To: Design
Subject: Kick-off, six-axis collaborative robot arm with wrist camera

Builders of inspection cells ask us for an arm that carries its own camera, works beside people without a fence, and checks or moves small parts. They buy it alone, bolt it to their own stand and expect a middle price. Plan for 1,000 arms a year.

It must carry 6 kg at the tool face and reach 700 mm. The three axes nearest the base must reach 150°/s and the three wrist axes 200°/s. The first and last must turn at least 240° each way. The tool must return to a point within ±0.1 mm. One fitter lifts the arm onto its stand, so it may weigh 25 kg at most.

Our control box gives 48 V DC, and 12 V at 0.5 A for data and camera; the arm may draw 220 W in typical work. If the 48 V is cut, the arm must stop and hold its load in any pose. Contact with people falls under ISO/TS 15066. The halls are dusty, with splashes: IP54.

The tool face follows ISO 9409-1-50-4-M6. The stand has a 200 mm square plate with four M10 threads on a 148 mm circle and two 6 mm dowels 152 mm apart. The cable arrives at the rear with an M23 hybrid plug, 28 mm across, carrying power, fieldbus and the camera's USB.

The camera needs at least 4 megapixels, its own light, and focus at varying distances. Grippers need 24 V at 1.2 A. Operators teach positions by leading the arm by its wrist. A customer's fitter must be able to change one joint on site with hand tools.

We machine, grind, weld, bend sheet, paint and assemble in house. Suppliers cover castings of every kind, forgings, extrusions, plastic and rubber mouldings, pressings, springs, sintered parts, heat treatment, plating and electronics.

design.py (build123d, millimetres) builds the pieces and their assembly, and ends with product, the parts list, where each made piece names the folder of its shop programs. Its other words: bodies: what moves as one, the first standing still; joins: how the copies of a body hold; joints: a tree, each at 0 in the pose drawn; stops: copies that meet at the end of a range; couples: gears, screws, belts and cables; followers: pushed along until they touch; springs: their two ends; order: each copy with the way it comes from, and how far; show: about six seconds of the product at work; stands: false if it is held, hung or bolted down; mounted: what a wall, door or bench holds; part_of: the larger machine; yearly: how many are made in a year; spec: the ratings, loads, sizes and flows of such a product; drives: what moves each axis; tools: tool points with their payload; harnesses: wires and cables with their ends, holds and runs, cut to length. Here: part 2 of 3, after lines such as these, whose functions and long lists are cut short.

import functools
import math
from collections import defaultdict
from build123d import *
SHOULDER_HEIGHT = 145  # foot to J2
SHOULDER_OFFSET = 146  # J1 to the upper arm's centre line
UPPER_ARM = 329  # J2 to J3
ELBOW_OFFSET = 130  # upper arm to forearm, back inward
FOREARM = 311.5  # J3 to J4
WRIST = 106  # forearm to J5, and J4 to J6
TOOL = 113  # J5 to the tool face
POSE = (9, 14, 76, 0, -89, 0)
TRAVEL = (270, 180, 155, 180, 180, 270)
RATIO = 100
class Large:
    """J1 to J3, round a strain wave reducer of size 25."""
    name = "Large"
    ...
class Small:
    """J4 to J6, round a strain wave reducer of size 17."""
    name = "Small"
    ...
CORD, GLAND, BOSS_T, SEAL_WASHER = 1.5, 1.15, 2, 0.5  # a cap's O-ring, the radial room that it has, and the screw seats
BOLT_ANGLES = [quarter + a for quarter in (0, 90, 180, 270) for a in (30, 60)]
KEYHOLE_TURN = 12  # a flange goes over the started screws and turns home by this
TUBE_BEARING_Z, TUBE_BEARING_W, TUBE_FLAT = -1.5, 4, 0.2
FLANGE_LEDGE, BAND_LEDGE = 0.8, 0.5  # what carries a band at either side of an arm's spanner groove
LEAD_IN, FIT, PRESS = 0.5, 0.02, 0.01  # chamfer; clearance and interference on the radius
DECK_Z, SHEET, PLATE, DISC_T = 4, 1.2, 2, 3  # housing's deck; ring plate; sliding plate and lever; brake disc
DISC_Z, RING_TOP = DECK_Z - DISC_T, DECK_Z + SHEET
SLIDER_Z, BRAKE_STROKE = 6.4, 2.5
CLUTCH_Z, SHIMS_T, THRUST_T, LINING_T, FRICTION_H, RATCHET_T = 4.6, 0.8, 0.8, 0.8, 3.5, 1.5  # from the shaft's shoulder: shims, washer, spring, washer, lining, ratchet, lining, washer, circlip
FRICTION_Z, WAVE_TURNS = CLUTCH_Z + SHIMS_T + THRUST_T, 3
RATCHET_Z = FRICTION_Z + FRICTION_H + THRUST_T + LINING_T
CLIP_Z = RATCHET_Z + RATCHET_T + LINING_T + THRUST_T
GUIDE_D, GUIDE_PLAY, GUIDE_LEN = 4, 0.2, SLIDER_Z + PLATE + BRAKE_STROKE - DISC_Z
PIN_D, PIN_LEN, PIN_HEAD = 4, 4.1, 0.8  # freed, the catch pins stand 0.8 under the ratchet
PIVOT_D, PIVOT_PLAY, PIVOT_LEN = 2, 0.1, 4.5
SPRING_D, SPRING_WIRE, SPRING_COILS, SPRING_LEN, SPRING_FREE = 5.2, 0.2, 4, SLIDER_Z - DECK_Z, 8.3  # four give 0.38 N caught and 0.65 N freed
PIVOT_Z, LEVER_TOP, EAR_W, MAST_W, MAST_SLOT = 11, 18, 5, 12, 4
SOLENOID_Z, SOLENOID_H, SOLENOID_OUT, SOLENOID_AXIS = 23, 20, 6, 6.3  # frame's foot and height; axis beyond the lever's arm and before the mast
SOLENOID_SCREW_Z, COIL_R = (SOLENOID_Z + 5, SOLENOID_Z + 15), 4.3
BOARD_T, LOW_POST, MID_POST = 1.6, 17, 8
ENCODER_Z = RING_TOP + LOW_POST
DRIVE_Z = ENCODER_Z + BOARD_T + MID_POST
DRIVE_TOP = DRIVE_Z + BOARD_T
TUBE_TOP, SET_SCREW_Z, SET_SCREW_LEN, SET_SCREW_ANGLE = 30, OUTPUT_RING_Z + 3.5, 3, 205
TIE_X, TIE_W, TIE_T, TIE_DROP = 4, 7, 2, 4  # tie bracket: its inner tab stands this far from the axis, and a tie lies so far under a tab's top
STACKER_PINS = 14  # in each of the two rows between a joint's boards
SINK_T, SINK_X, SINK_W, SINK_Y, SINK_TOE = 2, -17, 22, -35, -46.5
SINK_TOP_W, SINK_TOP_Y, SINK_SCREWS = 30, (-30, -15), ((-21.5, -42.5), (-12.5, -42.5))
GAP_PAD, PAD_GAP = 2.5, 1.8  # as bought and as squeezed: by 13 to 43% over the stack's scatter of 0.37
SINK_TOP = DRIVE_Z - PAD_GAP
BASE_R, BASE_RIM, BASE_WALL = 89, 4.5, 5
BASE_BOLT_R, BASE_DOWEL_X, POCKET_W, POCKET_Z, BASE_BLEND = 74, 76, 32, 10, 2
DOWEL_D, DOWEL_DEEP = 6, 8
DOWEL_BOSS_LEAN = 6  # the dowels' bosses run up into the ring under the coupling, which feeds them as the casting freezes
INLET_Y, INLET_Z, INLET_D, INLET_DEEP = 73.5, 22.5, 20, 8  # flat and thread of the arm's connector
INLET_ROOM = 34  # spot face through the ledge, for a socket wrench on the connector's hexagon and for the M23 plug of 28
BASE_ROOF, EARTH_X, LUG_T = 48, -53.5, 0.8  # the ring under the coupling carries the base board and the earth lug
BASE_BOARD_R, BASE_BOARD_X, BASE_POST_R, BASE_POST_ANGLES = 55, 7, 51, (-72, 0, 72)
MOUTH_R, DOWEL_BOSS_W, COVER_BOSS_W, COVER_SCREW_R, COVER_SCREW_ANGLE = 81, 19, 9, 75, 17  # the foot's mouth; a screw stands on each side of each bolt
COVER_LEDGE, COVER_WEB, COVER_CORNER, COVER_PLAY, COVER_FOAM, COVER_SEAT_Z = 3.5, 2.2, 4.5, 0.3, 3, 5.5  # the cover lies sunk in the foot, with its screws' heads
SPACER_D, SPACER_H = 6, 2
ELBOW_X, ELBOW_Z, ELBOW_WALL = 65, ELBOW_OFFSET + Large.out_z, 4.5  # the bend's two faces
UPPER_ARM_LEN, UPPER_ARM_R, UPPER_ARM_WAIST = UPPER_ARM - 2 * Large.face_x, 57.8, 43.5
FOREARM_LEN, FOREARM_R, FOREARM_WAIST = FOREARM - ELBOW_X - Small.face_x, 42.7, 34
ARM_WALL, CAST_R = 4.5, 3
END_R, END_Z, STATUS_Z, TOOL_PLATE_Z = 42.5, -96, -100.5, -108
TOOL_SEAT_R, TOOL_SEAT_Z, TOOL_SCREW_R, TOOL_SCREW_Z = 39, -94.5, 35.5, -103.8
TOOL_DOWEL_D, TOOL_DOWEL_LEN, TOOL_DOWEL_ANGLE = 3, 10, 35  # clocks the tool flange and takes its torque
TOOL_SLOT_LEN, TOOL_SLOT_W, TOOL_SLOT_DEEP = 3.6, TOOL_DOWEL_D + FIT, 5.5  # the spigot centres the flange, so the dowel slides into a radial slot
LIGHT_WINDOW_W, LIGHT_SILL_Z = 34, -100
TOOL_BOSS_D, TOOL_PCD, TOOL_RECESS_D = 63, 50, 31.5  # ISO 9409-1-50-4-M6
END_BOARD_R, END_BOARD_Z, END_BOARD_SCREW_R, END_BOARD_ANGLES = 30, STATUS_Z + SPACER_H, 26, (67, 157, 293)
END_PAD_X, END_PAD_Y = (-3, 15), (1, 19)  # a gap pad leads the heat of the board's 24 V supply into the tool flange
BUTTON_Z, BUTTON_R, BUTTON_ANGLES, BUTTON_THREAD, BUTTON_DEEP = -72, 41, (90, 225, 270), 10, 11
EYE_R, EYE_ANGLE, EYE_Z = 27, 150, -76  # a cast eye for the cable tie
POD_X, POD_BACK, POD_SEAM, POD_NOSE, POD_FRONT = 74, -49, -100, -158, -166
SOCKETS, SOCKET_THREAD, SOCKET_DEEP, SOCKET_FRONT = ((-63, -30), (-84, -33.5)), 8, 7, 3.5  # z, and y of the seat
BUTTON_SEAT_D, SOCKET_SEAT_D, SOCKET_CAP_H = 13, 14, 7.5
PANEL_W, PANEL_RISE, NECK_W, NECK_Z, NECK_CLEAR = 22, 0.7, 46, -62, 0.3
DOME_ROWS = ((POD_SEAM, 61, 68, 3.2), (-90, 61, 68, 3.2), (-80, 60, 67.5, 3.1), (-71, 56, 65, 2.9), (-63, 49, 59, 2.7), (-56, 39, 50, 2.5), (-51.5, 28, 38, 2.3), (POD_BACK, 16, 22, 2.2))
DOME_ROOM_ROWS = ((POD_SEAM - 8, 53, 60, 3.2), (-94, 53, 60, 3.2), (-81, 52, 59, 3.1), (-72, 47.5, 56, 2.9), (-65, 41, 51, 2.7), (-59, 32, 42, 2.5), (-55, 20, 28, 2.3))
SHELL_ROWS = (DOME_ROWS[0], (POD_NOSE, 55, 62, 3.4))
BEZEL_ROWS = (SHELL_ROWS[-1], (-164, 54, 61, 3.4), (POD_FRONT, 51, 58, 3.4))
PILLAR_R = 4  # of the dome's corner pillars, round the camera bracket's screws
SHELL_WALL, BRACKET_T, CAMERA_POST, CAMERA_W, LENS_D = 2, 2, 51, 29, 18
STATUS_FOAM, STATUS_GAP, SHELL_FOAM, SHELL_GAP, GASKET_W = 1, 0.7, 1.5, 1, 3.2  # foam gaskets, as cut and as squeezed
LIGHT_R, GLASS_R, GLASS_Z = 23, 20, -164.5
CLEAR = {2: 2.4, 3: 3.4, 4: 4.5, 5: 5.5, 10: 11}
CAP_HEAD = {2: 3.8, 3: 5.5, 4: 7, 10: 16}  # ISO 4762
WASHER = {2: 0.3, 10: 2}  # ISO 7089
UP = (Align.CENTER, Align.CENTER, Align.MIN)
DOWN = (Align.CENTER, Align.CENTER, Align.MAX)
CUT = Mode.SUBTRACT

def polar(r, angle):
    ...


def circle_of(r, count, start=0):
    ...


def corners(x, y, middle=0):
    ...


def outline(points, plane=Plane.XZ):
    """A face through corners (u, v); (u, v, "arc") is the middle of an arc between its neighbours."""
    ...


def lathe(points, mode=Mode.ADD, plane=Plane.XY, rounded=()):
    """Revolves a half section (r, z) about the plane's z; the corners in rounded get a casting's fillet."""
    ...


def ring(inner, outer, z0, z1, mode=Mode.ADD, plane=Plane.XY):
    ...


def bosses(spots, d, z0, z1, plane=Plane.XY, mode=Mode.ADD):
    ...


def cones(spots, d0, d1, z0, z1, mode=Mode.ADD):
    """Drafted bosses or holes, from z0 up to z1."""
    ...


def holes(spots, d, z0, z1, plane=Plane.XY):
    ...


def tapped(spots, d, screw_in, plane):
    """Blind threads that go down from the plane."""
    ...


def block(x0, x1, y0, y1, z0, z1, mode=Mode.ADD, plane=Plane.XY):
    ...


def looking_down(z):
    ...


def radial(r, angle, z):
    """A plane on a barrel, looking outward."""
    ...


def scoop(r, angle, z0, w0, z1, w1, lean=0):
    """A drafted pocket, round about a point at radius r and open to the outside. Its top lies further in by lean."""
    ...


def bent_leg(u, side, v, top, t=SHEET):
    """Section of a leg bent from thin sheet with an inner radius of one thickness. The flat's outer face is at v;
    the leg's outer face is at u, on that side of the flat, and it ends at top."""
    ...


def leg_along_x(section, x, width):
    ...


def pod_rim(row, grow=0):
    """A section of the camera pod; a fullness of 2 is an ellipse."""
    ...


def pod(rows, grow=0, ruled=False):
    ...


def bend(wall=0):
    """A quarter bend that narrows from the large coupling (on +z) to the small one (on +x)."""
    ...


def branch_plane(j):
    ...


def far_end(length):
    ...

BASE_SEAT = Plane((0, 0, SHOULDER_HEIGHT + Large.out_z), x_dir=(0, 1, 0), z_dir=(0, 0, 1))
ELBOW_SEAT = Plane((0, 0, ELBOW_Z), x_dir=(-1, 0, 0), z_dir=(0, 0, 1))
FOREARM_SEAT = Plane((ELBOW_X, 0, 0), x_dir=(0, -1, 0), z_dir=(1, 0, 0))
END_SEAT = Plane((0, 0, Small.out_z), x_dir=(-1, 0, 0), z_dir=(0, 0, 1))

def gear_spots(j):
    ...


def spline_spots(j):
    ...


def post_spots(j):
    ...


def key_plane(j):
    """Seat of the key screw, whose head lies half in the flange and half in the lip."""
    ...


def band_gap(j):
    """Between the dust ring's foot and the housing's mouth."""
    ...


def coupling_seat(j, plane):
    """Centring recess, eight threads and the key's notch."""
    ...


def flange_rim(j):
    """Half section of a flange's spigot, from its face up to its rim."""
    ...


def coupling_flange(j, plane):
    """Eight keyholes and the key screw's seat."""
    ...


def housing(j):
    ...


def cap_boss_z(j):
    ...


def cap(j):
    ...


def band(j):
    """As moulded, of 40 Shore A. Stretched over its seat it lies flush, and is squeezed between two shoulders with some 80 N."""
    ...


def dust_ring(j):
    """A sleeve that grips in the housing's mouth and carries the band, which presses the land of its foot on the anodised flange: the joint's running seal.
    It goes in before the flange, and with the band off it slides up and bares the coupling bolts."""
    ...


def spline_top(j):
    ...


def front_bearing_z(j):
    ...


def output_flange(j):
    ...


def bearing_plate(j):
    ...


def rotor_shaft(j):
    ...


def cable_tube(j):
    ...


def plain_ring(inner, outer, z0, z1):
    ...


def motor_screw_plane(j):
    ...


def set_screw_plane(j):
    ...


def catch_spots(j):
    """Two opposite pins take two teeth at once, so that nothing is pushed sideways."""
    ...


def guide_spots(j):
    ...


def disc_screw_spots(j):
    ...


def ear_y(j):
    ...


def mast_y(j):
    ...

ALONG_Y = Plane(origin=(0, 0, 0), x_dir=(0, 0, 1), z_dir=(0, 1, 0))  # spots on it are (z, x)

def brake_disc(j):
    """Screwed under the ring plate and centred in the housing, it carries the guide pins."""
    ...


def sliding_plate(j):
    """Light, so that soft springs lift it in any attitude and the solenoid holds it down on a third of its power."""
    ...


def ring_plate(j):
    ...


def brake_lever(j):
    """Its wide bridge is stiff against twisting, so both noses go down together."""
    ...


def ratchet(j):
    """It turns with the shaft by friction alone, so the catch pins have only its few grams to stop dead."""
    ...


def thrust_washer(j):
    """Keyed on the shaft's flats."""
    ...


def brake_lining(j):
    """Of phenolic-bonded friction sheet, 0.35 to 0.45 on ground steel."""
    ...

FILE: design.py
def circlip(j):
    r = j.clip_groove_d / 2
    with BuildPart() as part:
        with BuildSketch(Plane.XY.offset(CLIP_Z)):
            with Locations((0, -0.6)):
                Circle(r + 2.4)
            with Locations((0, r + 1.8)):
                RectangleRounded(9, 4.6, 1.5)
            Circle(r, mode=CUT)
            Rectangle(1.2, 2 * r, align=(Align.CENTER, Align.MIN), mode=CUT)
            with Locations((-2.5, r + 2), (2.5, r + 2)):
                Circle(1, mode=CUT)
        extrude(amount=j.clip_t)
    return part.part


def pin_section(d, length):
    """A headed pin, 0.04 tight in its hole; the head stands on z = 0."""
    r = d / 2 + 2 * PRESS
    return [(0, -length), (r - 0.2, -length), (r, 0.3 - length), (r, 0), (d / 2 + 0.7, 0), (d / 2 + 0.7, PIN_HEAD), (0, PIN_HEAD)]


def make_guide_pin():
    with BuildPart() as part:
        lathe(pin_section(GUIDE_D, GUIDE_LEN))
    return part.part


def make_pivot_pin():
    with BuildPart() as part:
        lathe(pin_section(PIVOT_D, PIVOT_LEN))
    return part.part


def make_brake_pin():
    """A catch pin."""
    with BuildPart() as part:
        lathe(pin_section(PIN_D, PIN_LEN))
    return part.part


def make_brake_spring():
    return plain_ring(SPRING_D / 2 - SPRING_WIRE, SPRING_D / 2, 0, SPRING_LEN)


def make_solenoid_frame():
    with BuildPart() as part:
        block(-6, 6, SOLENOID_AXIS - 11, SOLENOID_AXIS, 0, SOLENOID_H)
        block(-6, 6, -6, SOLENOID_AXIS - 1, 1, SOLENOID_H - 1, CUT)
        ring(0, 2, 0, 6)  # fixed core
        holes([(0, 0)], 1.6, 0, 6)
        holes([(0, 0)], 4.1, 6, SOLENOID_H)
        holes([(z - SOLENOID_Z, 0) for z in SOLENOID_SCREW_Z], 2, SOLENOID_AXIS - 1, SOLENOID_AXIS, ALONG_Y)
    return part.part


def make_solenoid_coil():
    return plain_ring(2.05, COIL_R, 1, SOLENOID_H - 1)


def make_solenoid_plunger():
    """Its tip stops under the frame when it is off."""
    tip = LEVER_TOP - SOLENOID_Z
    with BuildPart() as part:
        lathe([(0, tip), (1.06, tip + 0.44, "arc"), (1.5, tip + 1.5), (1.5, -BRAKE_STROKE), (0.75, -BRAKE_STROKE), (0.75, 6), (2, 6), (2, SOLENOID_H + 4), (0, SOLENOID_H + 4)])
    return part.part


# ================================================================ joint module: boards
def stacker_spot(j):
    return -j.code_r - 6, 3


def tie_screw_spots(j):
    return [(j.tube_d / 2 + 6, 0), (j.notch_x - 5.5, 0)]


def round_board(j):
    """Outline of both boards, with ways for the cables, the motor's leads and the solenoid."""
    with BuildSketch() as shape:
        Circle(j.board_r)
        Circle(j.tube_d / 2 + 1, mode=CUT)
        for angle, start, width in ((0, j.notch_x, j.notch_w), (90 + j.deck_turn, j.lever_y + 0.5, 14.5), (270 + j.deck_turn, j.stator_d / 2 - 6, 9)):
            with Locations(Rot(0, 0, angle) * Pos(start + 20, 0)):
                RectangleRounded(40, width, 1, mode=CUT)
    return shape.sketch


def encoder_board(j):
    with BuildPart() as part:
        extrude(round_board(j), BOARD_T)
        holes(post_spots(j), 3.2, 0, BOARD_T)
        if j is Large:
            with BuildSketch():  # way for the heat bridge
                with Locations((SINK_X + 2, SINK_Y + 1)):
                    RectangleRounded(SINK_W + 6, 30, 1, align=(Align.CENTER, Align.MAX))
            extrude(amount=BOARD_T, mode=CUT)
    return part.part


def drive_board(j):
    with BuildPart() as part:
        extrude(round_board(j), BOARD_T)
        holes(post_spots(j), 3.2, 0, BOARD_T)
        holes(tie_screw_spots(j), 2.2, 0, BOARD_T)
    return part.part


def tie_bracket(j):
    """Its two waisted tabs take the ties of the bundles from the cable tube and from the branch."""
    outer = j.notch_x + 1
    with BuildPart() as part:
        block(TIE_X + 2 * TIE_T, outer - 2 * TIE_T, -TIE_W / 2, TIE_W / 2, 0, TIE_T)
        for x, side, top in zip((TIE_X, outer), (-1, 1), j.tabs):
            extrude(outline(bent_leg(x, side, 0, top, TIE_T)), TIE_W / 2, both=True)
            for y in (-TIE_W / 2, TIE_W / 2 - 1.2):
                block(x - TIE_T, x + TIE_T, y, y + 1.2, top - TIE_DROP - 2, top - TIE_DROP + 2, CUT)
        holes(tie_screw_spots(j), 2, 0, TIE_T)
    return part.part


def make_heat_bridge():
    """Leads the heat of a large drive board's transistors down into the housing."""
    middle = (DECK_Z + SINK_TOP) / 2
    with BuildPart() as part:
        block(SINK_X - SINK_W / 2, SINK_X + SINK_W / 2, SINK_TOE, SINK_Y - 2 * SINK_T, DECK_Z, DECK_Z + SINK_T)
        leg_along_x(bent_leg(SINK_Y, 1, DECK_Z, middle, SINK_T), SINK_X, SINK_W)
        leg_along_x(bent_leg(SINK_Y - SINK_T, -1, SINK_TOP, middle, SINK_T), SINK_X, SINK_W)
        block(SINK_X - SINK_W / 2, SINK_X + SINK_W / 2, SINK_Y + SINK_T, SINK_TOP_Y[0], SINK_TOP - SINK_T, SINK_TOP)
        block(SINK_X - SINK_TOP_W / 2, SINK_X + SINK_TOP_W / 2, *SINK_TOP_Y, SINK_TOP - SINK_T, SINK_TOP)
        holes(SINK_SCREWS, CLEAR[3], DECK_Z, DECK_Z + SINK_T)
    return part.part


def make_gap_pad():
    with BuildPart() as part:
        block(SINK_X - SINK_TOP_W / 2, SINK_X + SINK_TOP_W / 2, *SINK_TOP_Y, SINK_TOP, SINK_TOP + GAP_PAD)
    return part.part


STACKER_LEN = 1.27 * STACKER_PINS


def make_board_header():
    with BuildPart() as part:
        Box(3.4, STACKER_LEN, 3.5, align=UP)
        Box(1.7, STACKER_LEN - 0.8, 6, align=UP)  # its two rows of pins
    return part.part


def make_board_socket():
    with BuildPart() as part:
        with Locations((0, 0, 3.5)):
            Box(3.4, STACKER_LEN + 0.5, MID_POST - 3.5, align=UP)
        Box(1.7, STACKER_LEN - 0.8, 6.5, align=UP, mode=CUT)
    return part.part


# ================================================================ base, arms and elbow
BASE_BOLTS = circle_of(BASE_BOLT_R, 4, 45)
BASE_DOWELS = [(BASE_DOWEL_X, 0), (-BASE_DOWEL_X, 0)]
BASE_TOP = BASE_SEAT.origin.Z + Large.lip_h
INLET = radial(INLET_Y, 90, INLET_Z)
EARTH = Pos(EARTH_X, 0, 0) * looking_down(BASE_ROOF).location
BASE_BOARD = looking_down(BASE_ROOF - LOW_POST).location
BASE_POSTS = [polar(BASE_POST_R, a) for a in BASE_POST_ANGLES]
POCKET_R, POCKET_ANGLES, BOLT_BOSS_W = BASE_BOLT_R + 4, range(45, 360, 90), POCKET_W + 2 * BASE_WALL - 1
COVER_ANGLES = [a + side * COVER_SCREW_ANGLE for a in POCKET_ANGLES for side in (-1, 1)]
COVER_SCREWS = [polar(COVER_SCREW_R, a) for a in COVER_ANGLES]
COVER_Z = COVER_SEAT_Z - SPACER_H - SHEET
COVER_SCREW_IN = 10 - SHEET - SPACER_H


def inlet_flat(grow, lean=0):
    """The flat at the back of the base, blended into its ledge, and all outside it."""
    y, z = INLET_Y - grow, POCKET_Z - 3 * grow
    section = outline([(y, z), (BASE_R + 5, z), (BASE_R + 5, 60), (y - lean, 60)], Plane.YZ.offset(-50))
    return Solid.extrude(section.fillet_2d(BASE_BLEND, [section.vertices().sort_by_distance((0, y, z))[0]]), (100, 0, 0))


def bolt_pocket(angle):
    pocket = scoop(POCKET_R, angle, POCKET_Z, POCKET_W, BASE_TOP, POCKET_W + 3)
    return pocket.fillet(BASE_BLEND, pocket.edges().group_by(Axis.Z)[0])


@functools.cache
def base_outside():
    with BuildPart() as part:
        lathe([(0, 0), (BASE_R, 0), (BASE_R - 0.2, BASE_RIM), (Large.end_r, BASE_TOP - 1.5), (Large.end_r - 0.05, BASE_TOP), (0, BASE_TOP)])
        add([bolt_pocket(a) for a in POCKET_ANGLES], mode=CUT)
    return part.part


@functools.cache
def base_room():
    roof = BASE_ROOF
    with BuildPart() as part:
        lathe([(0, -3), (MOUTH_R, -3), (MOUTH_R - 0.5, 9), (Large.end_r + 3.5, roof), (Large.throat_r + 3, roof), (Large.throat_r + 0.5, roof + 3),
               (Large.throat_r - 0.2, BASE_TOP + 3), (0, BASE_TOP + 3)], rounded=[(Large.end_r + 3.5, roof)])
        add([scoop(POCKET_R, a, -4, BOLT_BOSS_W, roof + 1, BOLT_BOSS_W + 4) for a in POCKET_ANGLES], mode=CUT)
        add([scoop(BASE_DOWEL_X, a, -4, DOWEL_BOSS_W, roof, DOWEL_BOSS_W + 3, DOWEL_BOSS_LEAN) for a in (0, 180)], mode=CUT)
        add([scoop(COVER_SCREW_R, a, -4, COVER_BOSS_W, roof, COVER_BOSS_W + 3) for a in COVER_ANGLES], mode=CUT)
        add(inlet_flat(BASE_WALL, 2.5), mode=CUT)
    return part.part


def cover_outline(play=0):
    """The recess in the foot, which leaves a ledge all round the mouth, or what lies so far inside its wall."""
    out = COVER_LEDGE - play
    with BuildSketch() as shape:
        Circle(MOUTH_R + out)
        for r, width, angles in ((POCKET_R, BOLT_BOSS_W, POCKET_ANGLES), (BASE_DOWEL_X, DOWEL_BOSS_W, (0, 180))):
            with Locations(*[Rot(0, 0, a) * Pos(r + 10, 0) for a in angles]):
                SlotCenterToCenter(20, width - 2 * out, mode=CUT)
        with Locations((0, INLET_Y - COVER_WEB - play)):
            Rectangle(2 * BASE_R, BASE_R, align=(Align.CENTER, Align.MIN), mode=CUT)
        offset(amount=play - COVER_CORNER, kind=Kind.INTERSECTION)
        offset(amount=COVER_CORNER - play)  # rounds the corners for the cutter
    return shape.sketch


def make_base():
    with BuildPart() as part:
        add(base_outside())
        add(inlet_flat(0), mode=CUT)
        add(base_room(), mode=CUT)
        extrude(cover_outline(), COVER_SEAT_Z, mode=CUT)
        coupling_seat(Large, BASE_SEAT)
        holes(BASE_BOLTS, CLEAR[10], 0, POCKET_Z)
        holes(BASE_DOWELS, DOWEL_D, 0, DOWEL_DEEP)
        holes([(0, 0)], INLET_ROOM, 0, BASE_R - INLET_Y, INLET)
        holes([(0, 0)], INLET_D, -10, 0, INLET)  # M20 x 1.5
        tapped(COVER_SCREWS, 3, COVER_SCREW_IN, looking_down(COVER_SEAT_Z))
        tapped(BASE_POSTS, 3, 6, looking_down(BASE_ROOF))
        tapped([(EARTH_X, 0)], 4, 8 - LUG_T, looking_down(BASE_ROOF))
    return part.part


def make_base_cover():
    with BuildPart() as part:
        extrude(cover_outline(COVER_PLAY), SHEET)
        holes(COVER_SCREWS, CLEAR[3], 0, SHEET)
    return part.part


def make_base_gasket():
    """It faces the whole cover and seals round each screw, where a spacer lets it be squeezed by a third."""
    with BuildPart() as part:
        extrude(cover_outline(COVER_PLAY), COVER_FOAM)
        holes(COVER_SCREWS, SPACER_D, 0, COVER_FOAM)
    return part.part


def make_base_board():
    with BuildPart() as part:
        with BuildSketch() as shape:
            Circle(BASE_BOARD_R)
            split(bisect_by=Plane.YZ.offset(BASE_BOARD_X))
            fillet(shape.vertices(), 3)
        extrude(amount=BOARD_T)
        holes(BASE_POSTS, 3.2, 0, BOARD_T)
        holes(tie_screw_spots(Small), 2.2, 0, BOARD_T)
    return part.part


def arm_end(j, r):
    """Half section of an arm's end: flange, spanner groove between the band's two ledges, shoulder."""
    start = j.flange_t - FLANGE_LEDGE
    end = start + band_gap(j)
    return [*flange_rim(j), (j.end_r, start), (j.dust_r, start), (j.dust_r, j.flange_t), (j.neck_r, j.flange_t), (j.neck_r, end - BAND_LEDGE), (j.dust_r, end - BAND_LEDGE), (j.dust_r, end), (r, end)]


def arm_bore(j, length, r, waist, past=0):
    """Half section of an arm's cored hollow."""
    neck, z = j.neck_r - ARM_WALL, arm_end(j, r)[-1][1] + ARM_WALL
    end = [(neck, -past), (neck, z - 1), (r - ARM_WALL - 3.5, z + 6)]
    return [*end, (waist - ARM_WALL, length / 2, "arc"), *[(a, length - b) for a, b in end[::-1]]]


def arm(j, length, r, waist):
    end, bore = arm_end(j, r), arm_bore(j, length, r, waist)
    with BuildPart() as part:
        lathe([*end, (waist, length / 2, "arc"), *[(a, length - b) for a, b in end[::-1]], *bore[::-1]], rounded=bore[1:3] + bore[4:6])
        for plane in (Plane.XY, far_end(length)):
            coupling_flange(j, plane)
    return part.part


def make_upper_arm():
    return arm(Large, UPPER_ARM_LEN, UPPER_ARM_R, UPPER_ARM_WAIST)


def make_forearm():
    return arm(Small, FOREARM_LEN, FOREARM_R, FOREARM_WAIST)


@functools.cache
def elbow_room():
    with BuildPart() as part:
        add(bend(ELBOW_WALL))
        block(-70, ELBOW_X - 12, -70, 70, -70, ELBOW_Z - 16, Mode.INTERSECT)  # leaves a ring behind each face
        ring(0, Large.throat_r, -30, 25, plane=ELBOW_SEAT)
        ring(0, Small.throat_r, -35, 25, plane=FOREARM_SEAT)
    return part.part


def make_elbow():
    with BuildPart() as part:
        add(bend())
        add(elbow_room(), mode=CUT)
        coupling_seat(Large, ELBOW_SEAT)
        coupling_seat(Small, FOREARM_SEAT)
    return part.part


# ================================================================ end module and camera
TOOL_SCREWS = circle_of(TOOL_SCREW_R, 4, 45)
TOOL_DOWEL = [polar(TOOL_SCREW_R, TOOL_DOWEL_ANGLE)]
TOOL_THREADS = circle_of(TOOL_PCD / 2, 4, 45)
END_BOARD_SCREWS = [polar(END_BOARD_SCREW_R, a) for a in END_BOARD_ANGLES]
BRACKET_SCREWS = corners(18, 20, POD_X)
BEZEL_SCREWS = corners(19, 21.5, POD_X)
CAMERA_POSTS = [(POD_X + x, y) for x, y in (polar(19, a) for a in (0, 100, 260))]
CAMERA_SCREWS = [(POD_X + 10, 10), (POD_X + 10, -10), (POD_X - 10, 0)]
BUTTON_SEATS = [*[radial(BUTTON_R, a, BUTTON_Z) for a in BUTTON_ANGLES], Plane((POD_X, 0, POD_BACK - 1))]
SOCKET_SEATS = [Plane((POD_X, y, z), x_dir=(1, 0, 0), z_dir=(0, -1, 0)) for z, y in SOCKETS]
BRACKET_Z = POD_SEAM - BRACKET_T


@functools.cache
def end_neck():
    """It reaches to the pod's seam, and is slightly crowned so that it leaves the die."""
    half = NECK_W / 2
    with BuildPart() as part:
        with BuildSketch(Plane.YZ.offset(25)) as section:
            add(outline([(half, NECK_Z - 1.2), (0, NECK_Z, "arc"), (-half, NECK_Z - 1.2), (-half, POD_SEAM), (half, POD_SEAM)], Plane.XY))
            fillet(section.vertices().group_by(Axis.Y)[-1], 11)
        extrude(amount=POD_X - 25)
    return part.part


@functools.cache
def end_outside():
    top = Small.out_z + Small.lip_h
    with BuildPart() as panel:  # the raised strip round the sockets, which runs out over the dome
        with BuildSketch(Plane.XZ.offset(12)):
            with Locations((POD_X, POD_BACK)):
                SlotOverall(2 * (POD_BACK - POD_SEAM - 1), PANEL_W, rotation=90)
        extrude(amount=30)
        add(pod(DOME_ROWS, PANEL_RISE), mode=Mode.INTERSECT)
    with BuildPart() as part:
        lathe([(0, END_Z), (END_R, END_Z), (Small.end_r, top), (0, top)], plane=Plane.XY.rotated((0, 0, 180)))
        add(end_neck())
        ring(0, END_R + NECK_CLEAR, POD_SEAM, END_Z, CUT)
        add(pod(DOME_ROWS))
        add(panel.part)
        bosses([(0, 0)], SOCKET_SEAT_D + 1, -10, 0, SOCKET_SEATS[0])
    return part.part


@functools.cache
def end_room():
    with BuildPart() as part:
        add(pod(DOME_ROOM_ROWS))
        for x, y in BRACKET_SCREWS:
            with BuildSketch(Plane.XY.offset(POD_SEAM - 10)):
                with Locations((x + math.copysign(10 - PILLAR_R, x - POD_X), y + math.copysign(10 - PILLAR_R, y))):
                    RectangleRounded(20, 20, PILLAR_R)  # a pillar in each corner
            extrude(amount=60, mode=CUT)
        holes([(0, 0)], 14, -6, 0, SOCKET_SEATS[0])
        with BuildSketch(Plane.YZ):
            with Locations((0, END_Z + 16)):
                RectangleRounded(28, 19, 6)  # the cables' way through the neck
        extrude(amount=POD_X)
        ring(0, Small.throat_r, END_Z - 20, Small.out_z + 20)
        add(scoop(EYE_R, EYE_ANGLE, EYE_Z - 2, 10, EYE_Z + 2, 10), mode=CUT)
    return part.part


def make_end_body():
    with BuildPart() as part:
        add(end_outside())
        add(end_room(), mode=CUT)
        coupling_seat(Small, END_SEAT)
        ring(0, TOOL_SEAT_R, END_Z, TOOL_SEAT_Z, CUT)
        tapped(TOOL_SCREWS, 4, 16 + TOOL_SCREW_Z - TOOL_SEAT_Z, looking_down(TOOL_SEAT_Z))
        holes(TOOL_DOWEL, TOOL_DOWEL_D, TOOL_SEAT_Z, TOOL_SEAT_Z + TOOL_DOWEL_LEN / 2)
        tapped(BRACKET_SCREWS, 3, 6 - BRACKET_T, looking_down(POD_SEAM))
        holes([polar(EYE_R, EYE_ANGLE)], 4, EYE_Z - 2, EYE_Z + 2)
        for seats, across, thread, deep in ((BUTTON_SEATS, BUTTON_SEAT_D, BUTTON_THREAD, 12), (SOCKET_SEATS, SOCKET_SEAT_D, SOCKET_THREAD, 8)):
            for seat in seats:
                holes([(0, 0)], across, 0, 5, seat)
                holes([(0, 0)], thread, -deep, 0, seat)
    return part.part


TOOL_FACE_SECTION = [(TOOL_BOSS_D / 2 - LEAD_IN, -TOOL), (TOOL_BOSS_D / 2, LEAD_IN - TOOL), (TOOL_BOSS_D / 2, TOOL_PLATE_Z), (END_R - 2.3, TOOL_PLATE_Z), (END_R - 0.3, TOOL_PLATE_Z + 2), (END_R - 0.3, STATUS_Z)]
TOOL_RECESS_SECTION = [(TOOL_RECESS_D / 2 + LEAD_IN, -TOOL), (TOOL_RECESS_D / 2, LEAD_IN - TOOL), (TOOL_RECESS_D / 2, 6 - TOOL)]

TOOL_SPIGOT_SECTION = [(TOOL_SEAT_R - FIT - LEAD_IN, TOOL_SEAT_Z), (TOOL_SEAT_R - FIT, TOOL_SEAT_Z - LEAD_IN), (TOOL_SEAT_R - FIT, STATUS_Z)]
TOOL_POCKET_SECTION = [(END_BOARD_R + 0.6, TOOL_SEAT_Z), (END_BOARD_R + 0.6, STATUS_Z)]
END_BOARD_SCREW_IN = 10 - BOARD_T - SPACER_H


def make_tool_flange():
    """Tool face to ISO 9409-1-50-4-M6."""
    with BuildPart() as part:
        lathe([*TOOL_FACE_SECTION, *TOOL_SPIGOT_SECTION[::-1], *TOOL_POCKET_SECTION, (0, STATUS_Z), (0, 6 - TOOL), *TOOL_RECESS_SECTION[::-1]])
        tapped(TOOL_THREADS, 6, 7, looking_down(-TOOL))
        holes([(TOOL_PCD / 2, 0)], 6, -TOOL, 7 - TOOL)
        holes(TOOL_SCREWS, CLEAR[4], TOOL_PLATE_Z, TOOL_SEAT_Z)
        holes(TOOL_SCREWS, 7.5, TOOL_PLATE_Z, TOOL_SCREW_Z)
        tapped(END_BOARD_SCREWS, 3, END_BOARD_SCREW_IN, Plane.XY.offset(STATUS_Z))
        with BuildSketch(Plane.XY.offset(TOOL_SEAT_Z)):
            with Locations(*TOOL_DOWEL):
                SlotOverall(TOOL_SLOT_LEN, TOOL_SLOT_W, rotation=TOOL_DOWEL_ANGLE)
        extrude(amount=-TOOL_SLOT_DEEP, mode=CUT)
        for turn in (0, 90):  # the lamps under the board's edge shine out through these into the status ring
            block(-END_R, END_R, -LIGHT_WINDOW_W / 2, LIGHT_WINDOW_W / 2, LIGHT_SILL_Z, TOOL_SEAT_Z, CUT, Plane.XY.rotated((0, 0, turn)))
    return part.part


STATUS_FOOT, STATUS_TOP = STATUS_Z + STATUS_GAP, END_Z - STATUS_GAP
STATUS_BORE = [(TOOL_SEAT_R + 0.35, STATUS_TOP), (TOOL_SEAT_R + 0.25, STATUS_FOOT)]


def make_status_ring():
    """Of a light-diffusing grade."""
    with BuildPart() as part:
        lathe([(END_R - 0.15, STATUS_FOOT), (END_R, STATUS_TOP), *STATUS_BORE])
    return part.part


def make_status_gasket():
    """One on each face of the status ring, which so floats while the tool flange seats on metal."""
    return plain_ring(TOOL_SEAT_R, TOOL_SEAT_R + GASKET_W, -STATUS_FOAM / 2, STATUS_FOAM / 2)


def make_end_board():
    with BuildPart() as part:
        Cylinder(END_BOARD_R, BOARD_T, align=UP)
        holes(END_BOARD_SCREWS, 3.2, 0, BOARD_T)
    return part.part


def make_end_gap_pad():
    with BuildPart() as part:
        block(*END_PAD_X, *END_PAD_Y, STATUS_Z, STATUS_Z + GAP_PAD)
    return part.part


def make_camera_bracket():
    with BuildPart() as part:
        with BuildSketch(Plane((POD_X, 0, BRACKET_Z))):
            RectangleRounded(52, 58, 17)
            with Locations((-26, 0)):
                RectangleRounded(21, 20, 3, mode=CUT)  # camera and light cables
        extrude(amount=BRACKET_T)
        holes(BRACKET_SCREWS + CAMERA_SCREWS + CAMERA_POSTS, CLEAR[3], BRACKET_Z, POD_SEAM)
    return part.part


def make_extender_board():
    with BuildPart() as part:
        with BuildSketch(Plane((POD_X, 0, 0))):
            RectangleRounded(29, 30, 3)
        extrude(amount=BOARD_T)
        holes(CAMERA_SCREWS, 3.2, 0, BOARD_T)
    return part.part


def make_light_board():
    with BuildPart() as part:
        ring(LENS_D / 2 + 0.5, LIGHT_R, 0, BOARD_T, plane=Plane((POD_X, 0, 0)))
        holes(CAMERA_POSTS, 3.2, 0, BOARD_T)
    return part.part


LIGHT_PLUG_X, SHELL_TOP = POD_X - 17, POD_SEAM - SHELL_GAP
GASKET_RIMS = [pod_rim((0, *DOME_ROWS[0][1:]), -0.1 - inset) for inset in (0, GASKET_W)]


def make_camera_gasket():
    with BuildPart() as part:
        extrude(Face(GASKET_RIMS[0], GASKET_RIMS[1:]), SHELL_FOAM / 2, both=True)
    return part.part


@functools.cache
def relief(rows):
    """The shallow step along the side of shell and bezel that faces the tool."""
    with BuildPart() as part:
        extrude(outline([(30, POD_SEAM - 5), (POD_X - 19, POD_SEAM - 5), (POD_X - 15.5, POD_SEAM - 6.4, "arc"), (POD_X - 14, POD_SEAM - 10), (POD_X - 10.5, POD_FRONT - 1), (30, POD_FRONT - 1)]), 50, both=True)
        add(pod(rows, -0.5, True), mode=CUT)
    return part.part


@functools.cache
def shell_outside():
    with BuildPart() as part:
        add(pod(SHELL_ROWS, ruled=True))
        add(relief(SHELL_ROWS), mode=CUT)
        block(0, 2 * POD_X, -50, 50, SHELL_TOP, POD_SEAM + 1, CUT)
        cones(BEZEL_SCREWS, 1.8, 1.65, POD_NOSE, POD_NOSE + 7, CUT)  # blind, for they lie outside the O-ring
    return part.part


@functools.cache
def shell_inside():
    floor, post_top = POD_NOSE + SHELL_WALL, BRACKET_Z - CAMERA_POST
    with BuildPart() as part:
        add(pod(SHELL_ROWS, -SHELL_WALL - 0.2, True))
        block(0, 2 * POD_X, -50, 50, POD_FRONT, floor, CUT)
        cones(CAMERA_POSTS, 6.8, 6.5, floor, post_top, CUT)
        cones(BEZEL_SCREWS, 6.6, 6.2, floor, floor + 6.5, CUT)
        cones(CAMERA_POSTS, 3.3, 3.5, POD_NOSE, post_top)
        cones([(POD_X, 0)], LENS_D + 1, LENS_D + 1.2, POD_NOSE, floor)
        cones([(LIGHT_PLUG_X, 0)], 11, 11.2, POD_NOSE, floor)
    return part.part


def make_camera_shell():
    with BuildPart() as part:
        add(shell_outside())
        add(shell_inside(), mode=CUT)
    return part.part


BEZEL_SCREW_Z = POD_NOSE - 3.5
BEZEL_ROOM = [(0, POD_NOSE), (LIGHT_R + 2.6, POD_NOSE), (LIGHT_R + 2.55, POD_NOSE - 1.2), (LIGHT_R + 0.6, POD_NOSE - 1.2), (LIGHT_R + 0.5, GLASS_Z + 1), (GLASS_R + 0.15, GLASS_Z + 1),
              (GLASS_R + 0.1, GLASS_Z), (GLASS_R - 1.5, GLASS_Z), (GLASS_R - 1.55, POD_FRONT), (0, POD_FRONT)]


@functools.cache
def bezel_outside():
    with BuildPart() as part:
        add(pod(BEZEL_ROWS, ruled=True))
        add(relief(BEZEL_ROWS), mode=CUT)
        cones(BEZEL_SCREWS, 4.8, 4.5, POD_FRONT, BEZEL_SCREW_Z, CUT)
        cones(BEZEL_SCREWS, 2.6, 2.4, BEZEL_SCREW_Z, POD_NOSE, CUT)
    return part.part


@functools.cache
def bezel_inside():
    with BuildPart() as part:
        add(pod(BEZEL_ROWS[:2], -1.5, True))  # cored out round the light's room
        cones([(POD_X, 0)], 2 * LIGHT_R + 7.4, 2 * LIGHT_R + 7, POD_FRONT, POD_NOSE, CUT)
        cones(BEZEL_SCREWS, 8, 7.6, POD_FRONT, POD_NOSE, CUT)
        for side in (1, -1):
            block(POD_X + side * 27 - 5, POD_X + side * 27 + 5, -9, 9, POD_FRONT, POD_NOSE, CUT)
        lathe(BEZEL_ROOM, plane=Plane((POD_X, 0, 0)))
    return part.part


def make_light_bezel():
    with BuildPart() as part:
        add(bezel_outside())
        add(bezel_inside(), mode=CUT)
    return part.part


def make_light_o_ring():
    with BuildPart() as part:
        Torus(24 + CORD / 2, CORD / 2)
    return part.part


def make_camera_glass():
    return plain_ring(0, GLASS_R, 0, 1)


def make_camera():
    """Its back lies on z = 0, and it looks down."""
    with BuildPart() as part:
        Box(CAMERA_W, CAMERA_W, 30, align=DOWN)
        chamfer(part.edges().filter_by(Axis.Z), 1.5)
        lathe([(0, -30), (12, -30), (12, -42), (LENS_D / 2, -44), (LENS_D / 2, -60), (7, -60), (6, -58.5), (0, -58.5)])
        holes([(x - POD_X, y) for x, y in CAMERA_SCREWS], 3, -5.5, 0)
    return part.part


def make_button():
    with BuildPart() as part:
        lathe([(0, -BUTTON_DEEP), (BUTTON_THREAD / 2, -BUTTON_DEEP), (BUTTON_THREAD / 2, 0), (6, 0), (6, 1.2), (5.4, 1.8), (4.4, 1.8), (4.4, 1), (4, 1), (4, 1.9), (2, 2.2, "arc"), (0, 2.3)])
    return part.part


def panel_socket(thread, length, collar, front, pins):
    """A round socket that screws in from outside; its collar stands on z = 0."""
    with BuildPart() as part:
        ring(0, thread / 2, -length, 0)
        with BuildSketch():
            RegularPolygon(collar / 2, 6)
        extrude(amount=front / 3)
        ring(0, thread / 2, 0, front)
        ring(thread / 2 - 1.4, thread / 2 - 0.8, front / 2, front, CUT)
        holes(circle_of(thread / 4 - 0.2, pins - 1) + [(0, 0)], thread / 12, front / 2, front)
    return part.part


def make_digital_socket():
    return panel_socket(SOCKET_THREAD, SOCKET_DEEP, 10.4, SOCKET_FRONT, 8)


def make_analogue_socket():
    return panel_socket(SOCKET_THREAD, SOCKET_DEEP, 10.4, SOCKET_FRONT, 5)


def make_socket_cap():
    """Pushed over a socket that is not in use, down to its collar; it has grip flutes and a pull tab."""
    r = SOCKET_SEAT_D / 2 - 0.3
    with BuildPart() as part:
        with BuildSketch(Plane.XY.offset(SOCKET_FRONT / 3)):
            Circle(r)
            with PolarLocations(r + 0.5, 8, 22.5):
                Circle(1.2, mode=CUT)
        extrude(amount=SOCKET_CAP_H - SOCKET_FRONT / 3)
        bosses([(0, -r - 1)], 5, SOCKET_CAP_H - 1.5, SOCKET_CAP_H)
        holes([(0, 0)], SOCKET_THREAD - 0.3, 0, SOCKET_FRONT + 0.5)
        holes([(0, 0)], 7, SOCKET_CAP_H - 0.6, SOCKET_CAP_H)
    return part.part


INLET_POWER, INLET_SIGNAL = circle_of(2.8, 3, 90), circle_of(6.8, 11, 90)


def make_arm_connector():
    """M23 hybrid: three contacts of 2 for 48 V and earth, eleven of 1 for the signals."""
    with BuildPart() as part:
        ring(0, INLET_D / 2, -INLET_DEEP, 0)
        with BuildSketch():
            RegularPolygon(12, 6, major_radius=False, rotation=30)
        extrude(amount=4)
        ring(0, 11.5, 0, 14)
        ring(8.8, 10, 6, 14, CUT)
        holes(INLET_POWER, 2, 6, 14)
        holes(INLET_SIGNAL, 1, 6, 14)
    return part.part


# ================================================================ screws and posts
# Metal threads go in with locking adhesive; those that pass through PC-ABS, which it would crack, have a nylon patch.
def hex_socket(across, top, depth):
    extrude(outline(circle_of(across / math.sqrt(3), 6), Plane.XY.offset(top)), depth, dir=(0, 0, -1), mode=CUT)


def shank(d, length):
    return [(0, -length), (0.38 * d, -length), (d / 2, 0.12 * d - length), (d / 2, 0)]


def socket_screw(d, length):
    """ISO 4762"""
    r = CAP_HEAD[d] / 2
    with BuildPart() as part:
        lathe([*shank(d, length), (r, 0), (r, 0.9 * d), (r - 0.1 * d, d), (0, d)])
        hex_socket({2: 1.5, 3: 2.5, 4: 3, 10: 8}[d], d, 0.55 * d)
    return part.part


def coupling_bolt(j):
    """ISO 4017 with a captive washer, for its head alone would crush the keyhole's edges."""
    across, high = {3: (5.5, 2), 5: (8, 3.5)}[j.bolt]
    with BuildPart() as part:
        with BuildSketch(Plane.XY.offset(j.washer_t)):
            RegularPolygon(across / 2, 6, major_radius=False)
        extrude(amount=high)
        lathe([*shank(j.bolt, j.bolt_len - j.washer_t), (0, 0)])
        ring(0, j.washer_d / 2, 0, j.washer_t)
    return part.part


def dowel_pin(d, length):
    """ISO 2338"""
    with BuildPart() as part:
        Cylinder(d / 2, length, align=UP)
        chamfer(part.edges().filter_by(GeomType.CIRCLE), d / 10)
    return part.part


def hex_nut():
    """ISO 4032 M3"""
    with BuildPart() as part:
        with BuildSketch():
            RegularPolygon(2.75, 6, major_radius=False)
            Circle(1.5, mode=CUT)
        extrude(amount=2.4)
    return part.part


def set_screw():
    """ISO 4026 M2"""
    with BuildPart() as part:
        lathe([*shank(2, SET_SCREW_LEN), (0, 0)])
        hex_socket(0.9, 0, 1.1)
    return part.part


def button_screw(length):
    """ISO 7380 M3"""
    with BuildPart() as part:
        lathe([*shank(3, length), (2.85, 0), (2.85, 0.25), (2.2, 1.1, "arc"), (1.3, 1.65), (0, 1.65)])
        hex_socket(2, 1.65, 1.1)
    return part.part


def pan_screw(body, head_r, head_h):
    with BuildPart() as part:
        lathe([*body, (head_r, 0), (head_r, 0.5 * head_h), (0.6 * head_r, head_h), (0, head_h)])
        for turn in (0, 90):
            block(-1, 1, -0.25, 0.25, head_h - 0.9, head_h, CUT, Plane.XY.rotated((0, 0, turn)))
    return part.part


def post_depth(length):
    return min(length - 2, 8)


def post(length):
    """Male-female hexagon standoff M3, standing on z = 0."""
    with BuildPart() as part:
        with BuildSketch():
            RegularPolygon(2.75, 6, major_radius=False)
        extrude(amount=length)
        lathe([*shank(3, 6), (0, 0)])
        holes([(0, 0)], 3, length - post_depth(length), length)
    return part.part


# ================================================================ the modules' made pieces, in both sizes
def make_large_housing():
    return housing(Large)


def make_small_housing():
    return housing(Small)


def make_large_cap():
    return cap(Large)


def make_small_cap():
    return cap(Small)


def make_large_band():
    return band(Large)


def make_small_band():
    return band(Small)


def make_large_dust_ring():
    return dust_ring(Large)


def make_small_dust_ring():
    return dust_ring(Small)


def make_large_output_flange():
    return output_flange(Large)


def make_small_output_flange():
    return output_flange(Small)


def make_large_bearing_plate():
    return bearing_plate(Large)


def make_small_bearing_plate():
    return bearing_plate(Small)


def make_large_rotor_shaft():
    return rotor_shaft(Large)


def make_small_rotor_shaft():
    return rotor_shaft(Small)


def make_large_cable_tube():
    return cable_tube(Large)


def make_small_cable_tube():
    return cable_tube(Small)


def make_large_brake_disc():
    return brake_disc(Large)


def make_small_brake_disc():
    return brake_disc(Small)


def make_large_sliding_plate():
    return sliding_plate(Large)


def make_small_sliding_plate():
    return sliding_plate(Small)


def make_large_ring_plate():
    return ring_plate(Large)


def make_small_ring_plate():
    return ring_plate(Small)


def make_large_brake_lever():
    return brake_lever(Large)


def make_small_brake_lever():
    return brake_lever(Small)


def make_large_ratchet():
    return ratchet(Large)


def make_small_ratchet():
    return ratchet(Small)


def make_large_thrust_washer():
    return thrust_washer(Large)


def make_small_thrust_washer():
    return thrust_washer(Small)


def make_large_brake_lining():
    return brake_lining(Large)


def make_small_brake_lining():
    return brake_lining(Small)


def make_large_tie_bracket():
    return tie_bracket(Large)


def make_small_tie_bracket():
    return tie_bracket(Small)


def make_large_encoder_board():
    return encoder_board(Large)


def make_small_encoder_board():
    return encoder_board(Small)


def make_large_drive_board():
    return drive_board(Large)


def make_small_drive_board():
    return drive_board(Small)


# ================================================================ where everything stands
J1 = Pos(0, 0, SHOULDER_HEIGHT) * Rot(0, 0, 180 + POSE[0])
J2 = J1 * Pos(SHOULDER_OFFSET, 0, 0) * Rot(0, 90, 0) * Rot(0, 0, 180 - POSE[1])
J3 = J2 * Pos(UPPER_ARM, 0, 0) * Rot(0, 0, 180)
ELBOW = J3 * Pos(0, 0, -ELBOW_OFFSET) * Rot(0, 0, 180 - POSE[2])
J4 = ELBOW * Pos(FOREARM, 0, 0) * Rot(0, 180, 0)
J5 = J4 * Pos(0, 0, -WRIST) * Rot(0, 0, 180 + POSE[3]) * Rot(0, -90, 0)
J6 = J5 * Pos(0, 0, -WRIST) * Rot(0, 0, 180 + POSE[4]) * Rot(0, -90, 0)
HAND = J6 * Rot(0, 0, 180 + POSE[5])
FLIP = Rot(180, 0, 0)

# Each joint: its module, its frame, the link that carries its housing, the link on its output, and the seat of its output flange
JOINTS = {
    1: (Large, J1, "shoulder", "base", BASE_SEAT.location),
    2: (Large, J2, "upper arm", "shoulder", J1 * branch_plane(Large).location),
    3: (Large, J3, "upper arm", "forearm", ELBOW * ELBOW_SEAT.location),
    4: (Small, J4, "forearm", "wrist 1", J5 * branch_plane(Small).location),
    5: (Small, J5, "wrist 1", "wrist 2", J6 * branch_plane(Small).location),
    6: (Small, J6, "wrist 2", "hand", HAND * END_SEAT.location),
}
LINKS = ["base", "shoulder", "upper arm", "forearm", "wrist 1", "wrist 2", "hand"]

PLACES, BODIES = defaultdict(list), defaultdict(list, {link: [] for link in LINKS})
JOINS, HINGES, COUPLES, FOLLOWERS, STOPS, SPRINGS, DRIVES, ORDER, ELECTRICS = [], [], [], [], [], [], [], [], {}


def point(frame, *xyz):
    return [round(v, 3) for v in (frame * Pos(*xyz)).position]


def way(frame, *xyz):
    return [round(v, 6) for v in (frame * Pos(*xyz)).position - frame.position]


def put(piece, body, place):
    """Places a copy on a body and gives its name."""
    PLACES[piece].append(place)
    BODIES[body].append(f"{piece}-{len(PLACES[piece])}")
    return BODIES[body][-1]


def put_at(piece, body, frame, spots, z, turn=Rot()):
    return [put(piece, body, frame * Pos(x, y, z) * turn) for x, y in spots]


def step(copies, frame=None, side=(0, 0, 1), travel=120, **more):
    """A step of the assembly: the copies come from that side of the frame."""
    copies = [copies] if isinstance(copies, str) else copies
    return {"put": copies, **({"from": way(frame, *side), "travel": travel} if frame else {}), **more}


BELOW = (0, 0, -1)


def band_seat(n):
    j, frame = JOINTS[n][:2]
    return frame * Pos(0, 0, j.mouth_z - band_gap(j))


def fit_drive(n, case):
    """Motor, shaft, reducer and output flange go in from the output end, with liquid gasket on the faces round the grease."""
    j, frame, link, output, seat = JOINTS[n]
    out, fast, inside = seat * Pos(0, 0, -j.out_z), f"J{n} rotor", frame * Pos(0, 0, TUBE_BEARING_Z)

    def own(piece, body, place=frame):
        return put(f"{j.name} {piece}", body, place)

    def bearing(z, body):
        return [own("bearing inner ring", fast, frame * Pos(0, 0, z)), own("bearing outer ring", body, frame * Pos(0, 0, z))]

    stack, coils, magnets, shaft = own("stator", link), own("stator windings", link), own("rotor", fast), own("rotor shaft", fast)
    plate, seal, rear, front = own("bearing plate", link), own("shaft seal", link), bearing(j.rear_bearing_z, link), bearing(front_bearing_z(j), output)
    cam, flex = own("wave generator", fast), own("flexspline", link)
    reducer = [cam, flex, own("crossed roller outer ring", link), own("reducer seal", link), own("crossed roller inner ring", output, out), own("circular spline", output, out)]
    flange, tube, spring = own("output flange", output, out), own("cable tube", output, frame * Rot(0, 0, SET_SCREW_ANGLE)), own("wave spring", output, out)
    steady = [own("tube bearing inner ring", output, inside), own("tube bearing outer ring", fast, inside)]
    retainer, dust = own("retaining ring", link), own("dust ring", link, band_seat(n))
    gear_screws = put_at(f"Screw M{j.gear_bolt}x{j.gear_bolt_len}", link, frame, gear_spots(j), spline_top(j) + 1, FLIP)
    flange_screws = put_at(f"Screw M{j.gear_bolt}x{j.spline_bolt_len}", output, out, spline_spots(j), j.out_z, FLIP)

    JOINS.extend([[stack, case, "glue"], [magnets, shaft, "glue"], [cam, shaft, "press"], [rear[0], shaft, "press"], [front[0], shaft, "press"],
                  [steady[1], shaft, "press"], [seal, plate, "press"], [tube, flange, "press"], [dust, case, "press"]])  # each bearing is pressed by one ring only; the front one slides in the flange, against its wave spring
    axis = {"type": "hinge", "at": point(frame, 0, 0, 0), "axis": way(frame, 0, 0, -1 if n in (2, 3) else 1)}
    HINGES.append({"name": f"J{n}", "on": LINKS[n - 1], "moves": LINKS[n], **axis, "range": [-TRAVEL[n - 1] - POSE[n - 1], TRAVEL[n - 1] - POSE[n - 1]]})
    HINGES.append({"name": fast, "on": link, "moves": fast, **axis})
    # With the flexspline held, the circular spline turns with the motor, one turn in RATIO + 1.
    COUPLES.append({"follows": fast, "drive": f"J{n}", "ratio": (RATIO + 1) * (1 if output == LINKS[n] else -1), "between": [cam, reducer[-1] if output == LINKS[n] else flex], "unit": True})
    DRIVES.append({"joint": f"J{n}", "by": [stack, magnets], "rated": j.rated, "peak": j.peak, "speed": j.speed, "brake": True})
    ELECTRICS[n] = {"windings": coils}
    return [step([stack, coils], frame, BELOW),
            {"group": f"J{n} shaft", "steps": [step(shaft), step(steady, frame, BELOW), step(rear, frame),
                                               {"group": f"J{n} bearing plate", "steps": [step(plate), step(seal, frame)]}, step(f"@J{n} bearing plate", frame),
                                               step(retainer, frame, BELOW), step(magnets, frame)]},
            step(f"@J{n} shaft", frame, BELOW), step(reducer, frame, BELOW), step(gear_screws, frame, BELOW), step(front, frame, BELOW), step(dust, frame, BELOW),
            {"group": f"J{n} output", "steps": [step(flange), step(tube, frame), step(spring, frame)]},
            step(f"@J{n} output", frame, BELOW, 140), step(flange_screws, frame, BELOW)]


def deck(n):
    j, frame = JOINTS[n][:2]
    return frame * Rot(0, 0, j.deck_turn)


def fit_brake(n):
    """The brake is built aside and laid on the deck; the ratchet and its slip clutch follow."""
    (j, shaft, link, _, _), frame = JOINTS[n], deck(n)
    fast, catch, tipping, pushing = f"J{n} rotor", f"J{n} brake catch", f"J{n} brake lever", f"J{n} solenoid"
    slipping = f"J{n} brake slip"  # under too much torque the shaft turns on in the caught ratchet
    disc, plate = put(f"{j.name} brake disc", link, frame), put(f"{j.name} ring plate", link, frame)
    disc_screws = put_at("Screw M3x4", link, frame, disc_screw_spots(j), RING_TOP)
    slider, lever = put(f"{j.name} sliding plate", catch, frame), put(f"{j.name} brake lever", tipping, frame)
    catches = put_at("Brake pin", catch, frame, catch_spots(j), SLIDER_Z, FLIP)
    pivots = [put("Pivot pin", link, frame * Pos(j.pivot_x, side * ear_y(j), PIVOT_Z) * Rot(-90 * side, 0, 0)) for side in (1, -1)]
    guides = put_at("Guide pin", link, frame, guide_spots(j), DISC_Z + GUIDE_LEN)
    springs = put_at("Brake spring", link, frame, guide_spots(j), DECK_Z)
    at = frame * Pos(0, j.lever_y + SOLENOID_OUT, SOLENOID_Z)
    yoke, coil, plunger = put("Solenoid frame", link, at), put("Solenoid coil", link, at), put("Solenoid plunger", pushing, at)
    washers, screws = [[put(piece, link, frame * Pos(0, mast_y(j) + out, z) * Rot(-90, 0, 0)) for z in SOLENOID_SCREW_Z] for piece, out in (("Washer M2", 0), ("Screw M2x3", WASHER[2]))]
    wheel, friction, clip = put(f"{j.name} ratchet", slipping, shaft), put(f"{j.name} friction spring", fast, shaft), put(f"{j.name} circlip", fast, shaft)
    thrust = [put(f"{j.name} thrust washer", fast, shaft * Pos(0, 0, z)) for z in (FRICTION_Z - THRUST_T, FRICTION_Z + FRICTION_H, CLIP_Z - THRUST_T)]
    linings = [put(f"{j.name} brake lining", fast, shaft * Pos(0, 0, z)) for z in (RATCHET_Z - LINING_T, RATCHET_Z + RATCHET_T)]
    clutch = [put(f"{j.name} clutch shims", fast, shaft), thrust[0], friction, thrust[1], linings[0], wheel, linings[1], thrust[2], clip]

    JOINS.extend([*[[p, slider, "press"] for p in catches], *[[p, plate, "press"] for p in pivots], *[[g, disc, "press"] for g in guides]])
    swing = round(math.degrees(math.asin(BRAKE_STROKE / -j.pivot_x)), 1)
    lift = {"type": "slide", "on": link, "axis": way(frame, 0, 0, 1), "range": [0, BRAKE_STROKE]}
    HINGES.extend([{"name": pushing, "moves": pushing, "at": point(at, 0, 0, 10), **lift},
                   {"name": tipping, "type": "hinge", "on": link, "moves": tipping, "at": point(frame, j.pivot_x, 0, PIVOT_Z), "axis": way(frame, 0, -1, 0), "range": [0, swing]},
                   {"name": slipping, "type": "hinge", "on": fast, "moves": slipping, "at": point(frame, 0, 0, RATCHET_Z), "axis": lift["axis"], "holds_by": [linings[0], wheel]},
                   {"name": catch, "moves": catch, "at": point(frame, 0, 0, SLIDER_Z), **lift}])
    FOLLOWERS.extend([{"joint": tipping, "between": [lever, plunger], "toward": 1}, {"joint": catch, "between": [slider, lever], "toward": 1}])
    STOPS.extend({"joint": pushing, "at": end, "between": [plunger, yoke]} for end in (0, BRAKE_STROKE))
    SPRINGS.extend({"copy": s, "from": [link, point(frame, x, y, DECK_Z)], "to": [catch, point(frame, x, y, SLIDER_Z)]} for s, (x, y) in zip(springs, guide_spots(j)))
    ELECTRICS[n]["solenoid"] = coil
    return [{"group": f"J{n} brake", "steps": [
                step(disc), step(plate, frame), step(disc_screws, frame), step(springs, frame),
                {"group": f"J{n} catch", "steps": [step(slider), step(catches, frame, BELOW)]}, step(f"@J{n} catch", frame), step(guides, frame),
                step(lever, frame), step(pivots[0], frame, (0, 1, 0)), step(pivots[1], frame, (0, -1, 0)),
                step([yoke, coil, plunger], frame), step(washers, frame, (0, 1, 0)), step(screws, frame, (0, 1, 0))]},
            step(f"@J{n} brake", frame), *[step(piece, frame) for piece in clutch]]


def fit_heat_bridge(n):
    j, frame, link, _, _ = JOINTS[n]
    if j is not Large:
        return []
    bridge, pad = put("Heat bridge", link, frame), put("Gap pad", link, frame)
    JOINS.append([pad, bridge, "glue"])  # the pad is self-adhesive
    return [step(bridge, frame), step(put_at("Screw M3x6", link, frame, SINK_SCREWS, DECK_Z + SINK_T), frame), step(pad, frame)]


def fit_boards(n):
    """Encoder rings and the two boards, on posts that also hold the brake."""
    j, frame, link, output, _ = JOINTS[n]
    low, mid, high = [put_at(f"Standoff M3x{length}", link, frame, post_spots(j), z) for length, z in ((LOW_POST, RING_TOP), (MID_POST, ENCODER_Z + BOARD_T), (j.cap_post, DRIVE_TOP))]
    fast, tube = f"J{n} rotor", frame * Rot(0, 0, SET_SCREW_ANGLE)
    fast_ring, slow_ring = put(f"{j.name} motor encoder ring", fast, frame), put(f"{j.name} output encoder ring", output, tube)
    lower, upper = put(f"{j.name} encoder board", link, frame * Pos(0, 0, ENCODER_Z)), put(f"{j.name} drive board", link, frame * Pos(0, 0, DRIVE_Z))
    header, socket = [put(piece, link, frame * Pos(*stacker_spot(j), ENCODER_Z + BOARD_T)) for piece in ("Board header", "Board socket")]
    bracket = put(f"{j.name} tie bracket", link, frame * Pos(0, 0, DRIVE_TOP))
    screws = put_at("Screw M2x4", link, frame, tie_screw_spots(j), DRIVE_Z, FLIP)
    fast_hub, slow_hub = frame * motor_screw_plane(j).location, tube * set_screw_plane(j).location
    JOINS.extend([[header, lower, "solder"], [socket, upper, "solder"]])
    ELECTRICS[n].update(board=upper, bracket=bracket, last=high[-1])
    return [step(low, frame), step(fast_ring, frame), step(put("Set screw", fast, fast_hub), fast_hub, travel=12),
            {"group": f"J{n} encoder board", "steps": [step(lower), step(header, frame)]}, step(f"@J{n} encoder board", frame), step(mid, frame),
            step(slow_ring, frame), step(put("Set screw", output, slow_hub), slow_hub, travel=12), *fit_heat_bridge(n),
            {"group": f"J{n} drive board", "steps": [step(upper), step(socket, frame, BELOW), step(bracket, frame), step(screws, frame, BELOW)]},
            step(f"@J{n} drive board", frame), step(high, frame)]


def module(n, *more):
    j, frame, link, _, _ = JOINTS[n]
    case = put(f"{j.name} housing", link, frame)
    return {"group": f"J{n}", "steps": [step(case), *fit_drive(n, case), *fit_brake(n), *fit_boards(n), *more]}


def start_bolts(j, body, seat):
    return step([put(f"Coupling bolt M{j.bolt}", body, seat * Rot(0, 0, a) * Pos(j.bolt_r, 0, j.flange_t)) for a in BOLT_ANGLES], seat, travel=40)


def couple(what, j, body, seat, sense=1):
    """The keyholes pass over the started bolts, turn home and are keyed; sense is -1 where the seat comes to the flange.
    A torque wrench with a flat open jaw then tightens the bolts from the side, the M5 to 9 N m and the M3 to 2."""
    key = seat * key_plane(j).location
    return [step(what, seat, (0, 0, sense), 40, turn={"at": point(seat, 0, 0, 0), "axis": way(seat, 0, 0, 1), "angle": -sense * KEYHOLE_TURN}),
            step(put(f"Key screw M{j.key}", body, key), key, travel=20)]


def seal_joint(n):
    j, _, link, _, _ = JOINTS[n]
    outer = put(f"{j.name} band", link, band_seat(n))
    JOINS.append([outer, f"{j.name} dust ring-{(n - 1) % 3 + 1}", "press"])  # the band is stretched on
    return [step(outer, in_place="opened")]


def seal_arm(j, body, seat):
    return step(put(f"{j.name} band", body, seat * Pos(0, 0, j.flange_t - FLANGE_LEDGE)), in_place="opened")


def on_output(n):
    j, _, _, output, seat = JOINTS[n]
    return [start_bolts(j, output, seat), module(n), *couple(f"@J{n}", j, output, seat), *seal_joint(n)]


def close_cap(n):
    j, frame, link, _, _ = JOINTS[n]
    return [{"group": f"J{n} cap", "steps": [step(put(f"{j.name} cap", link, frame)), step(put(f"{j.name} cap O-ring", link, frame), frame, BELOW, 80)]}, step(f"@J{n} cap", frame, travel=80),
            *[step(put_at(piece, link, frame, post_spots(j), cap_boss_z(j) + BOSS_T + up), frame, travel=20) for piece, up in (("Sealing washer", 0), ("Screw M3x6", SEAL_WASHER))]]
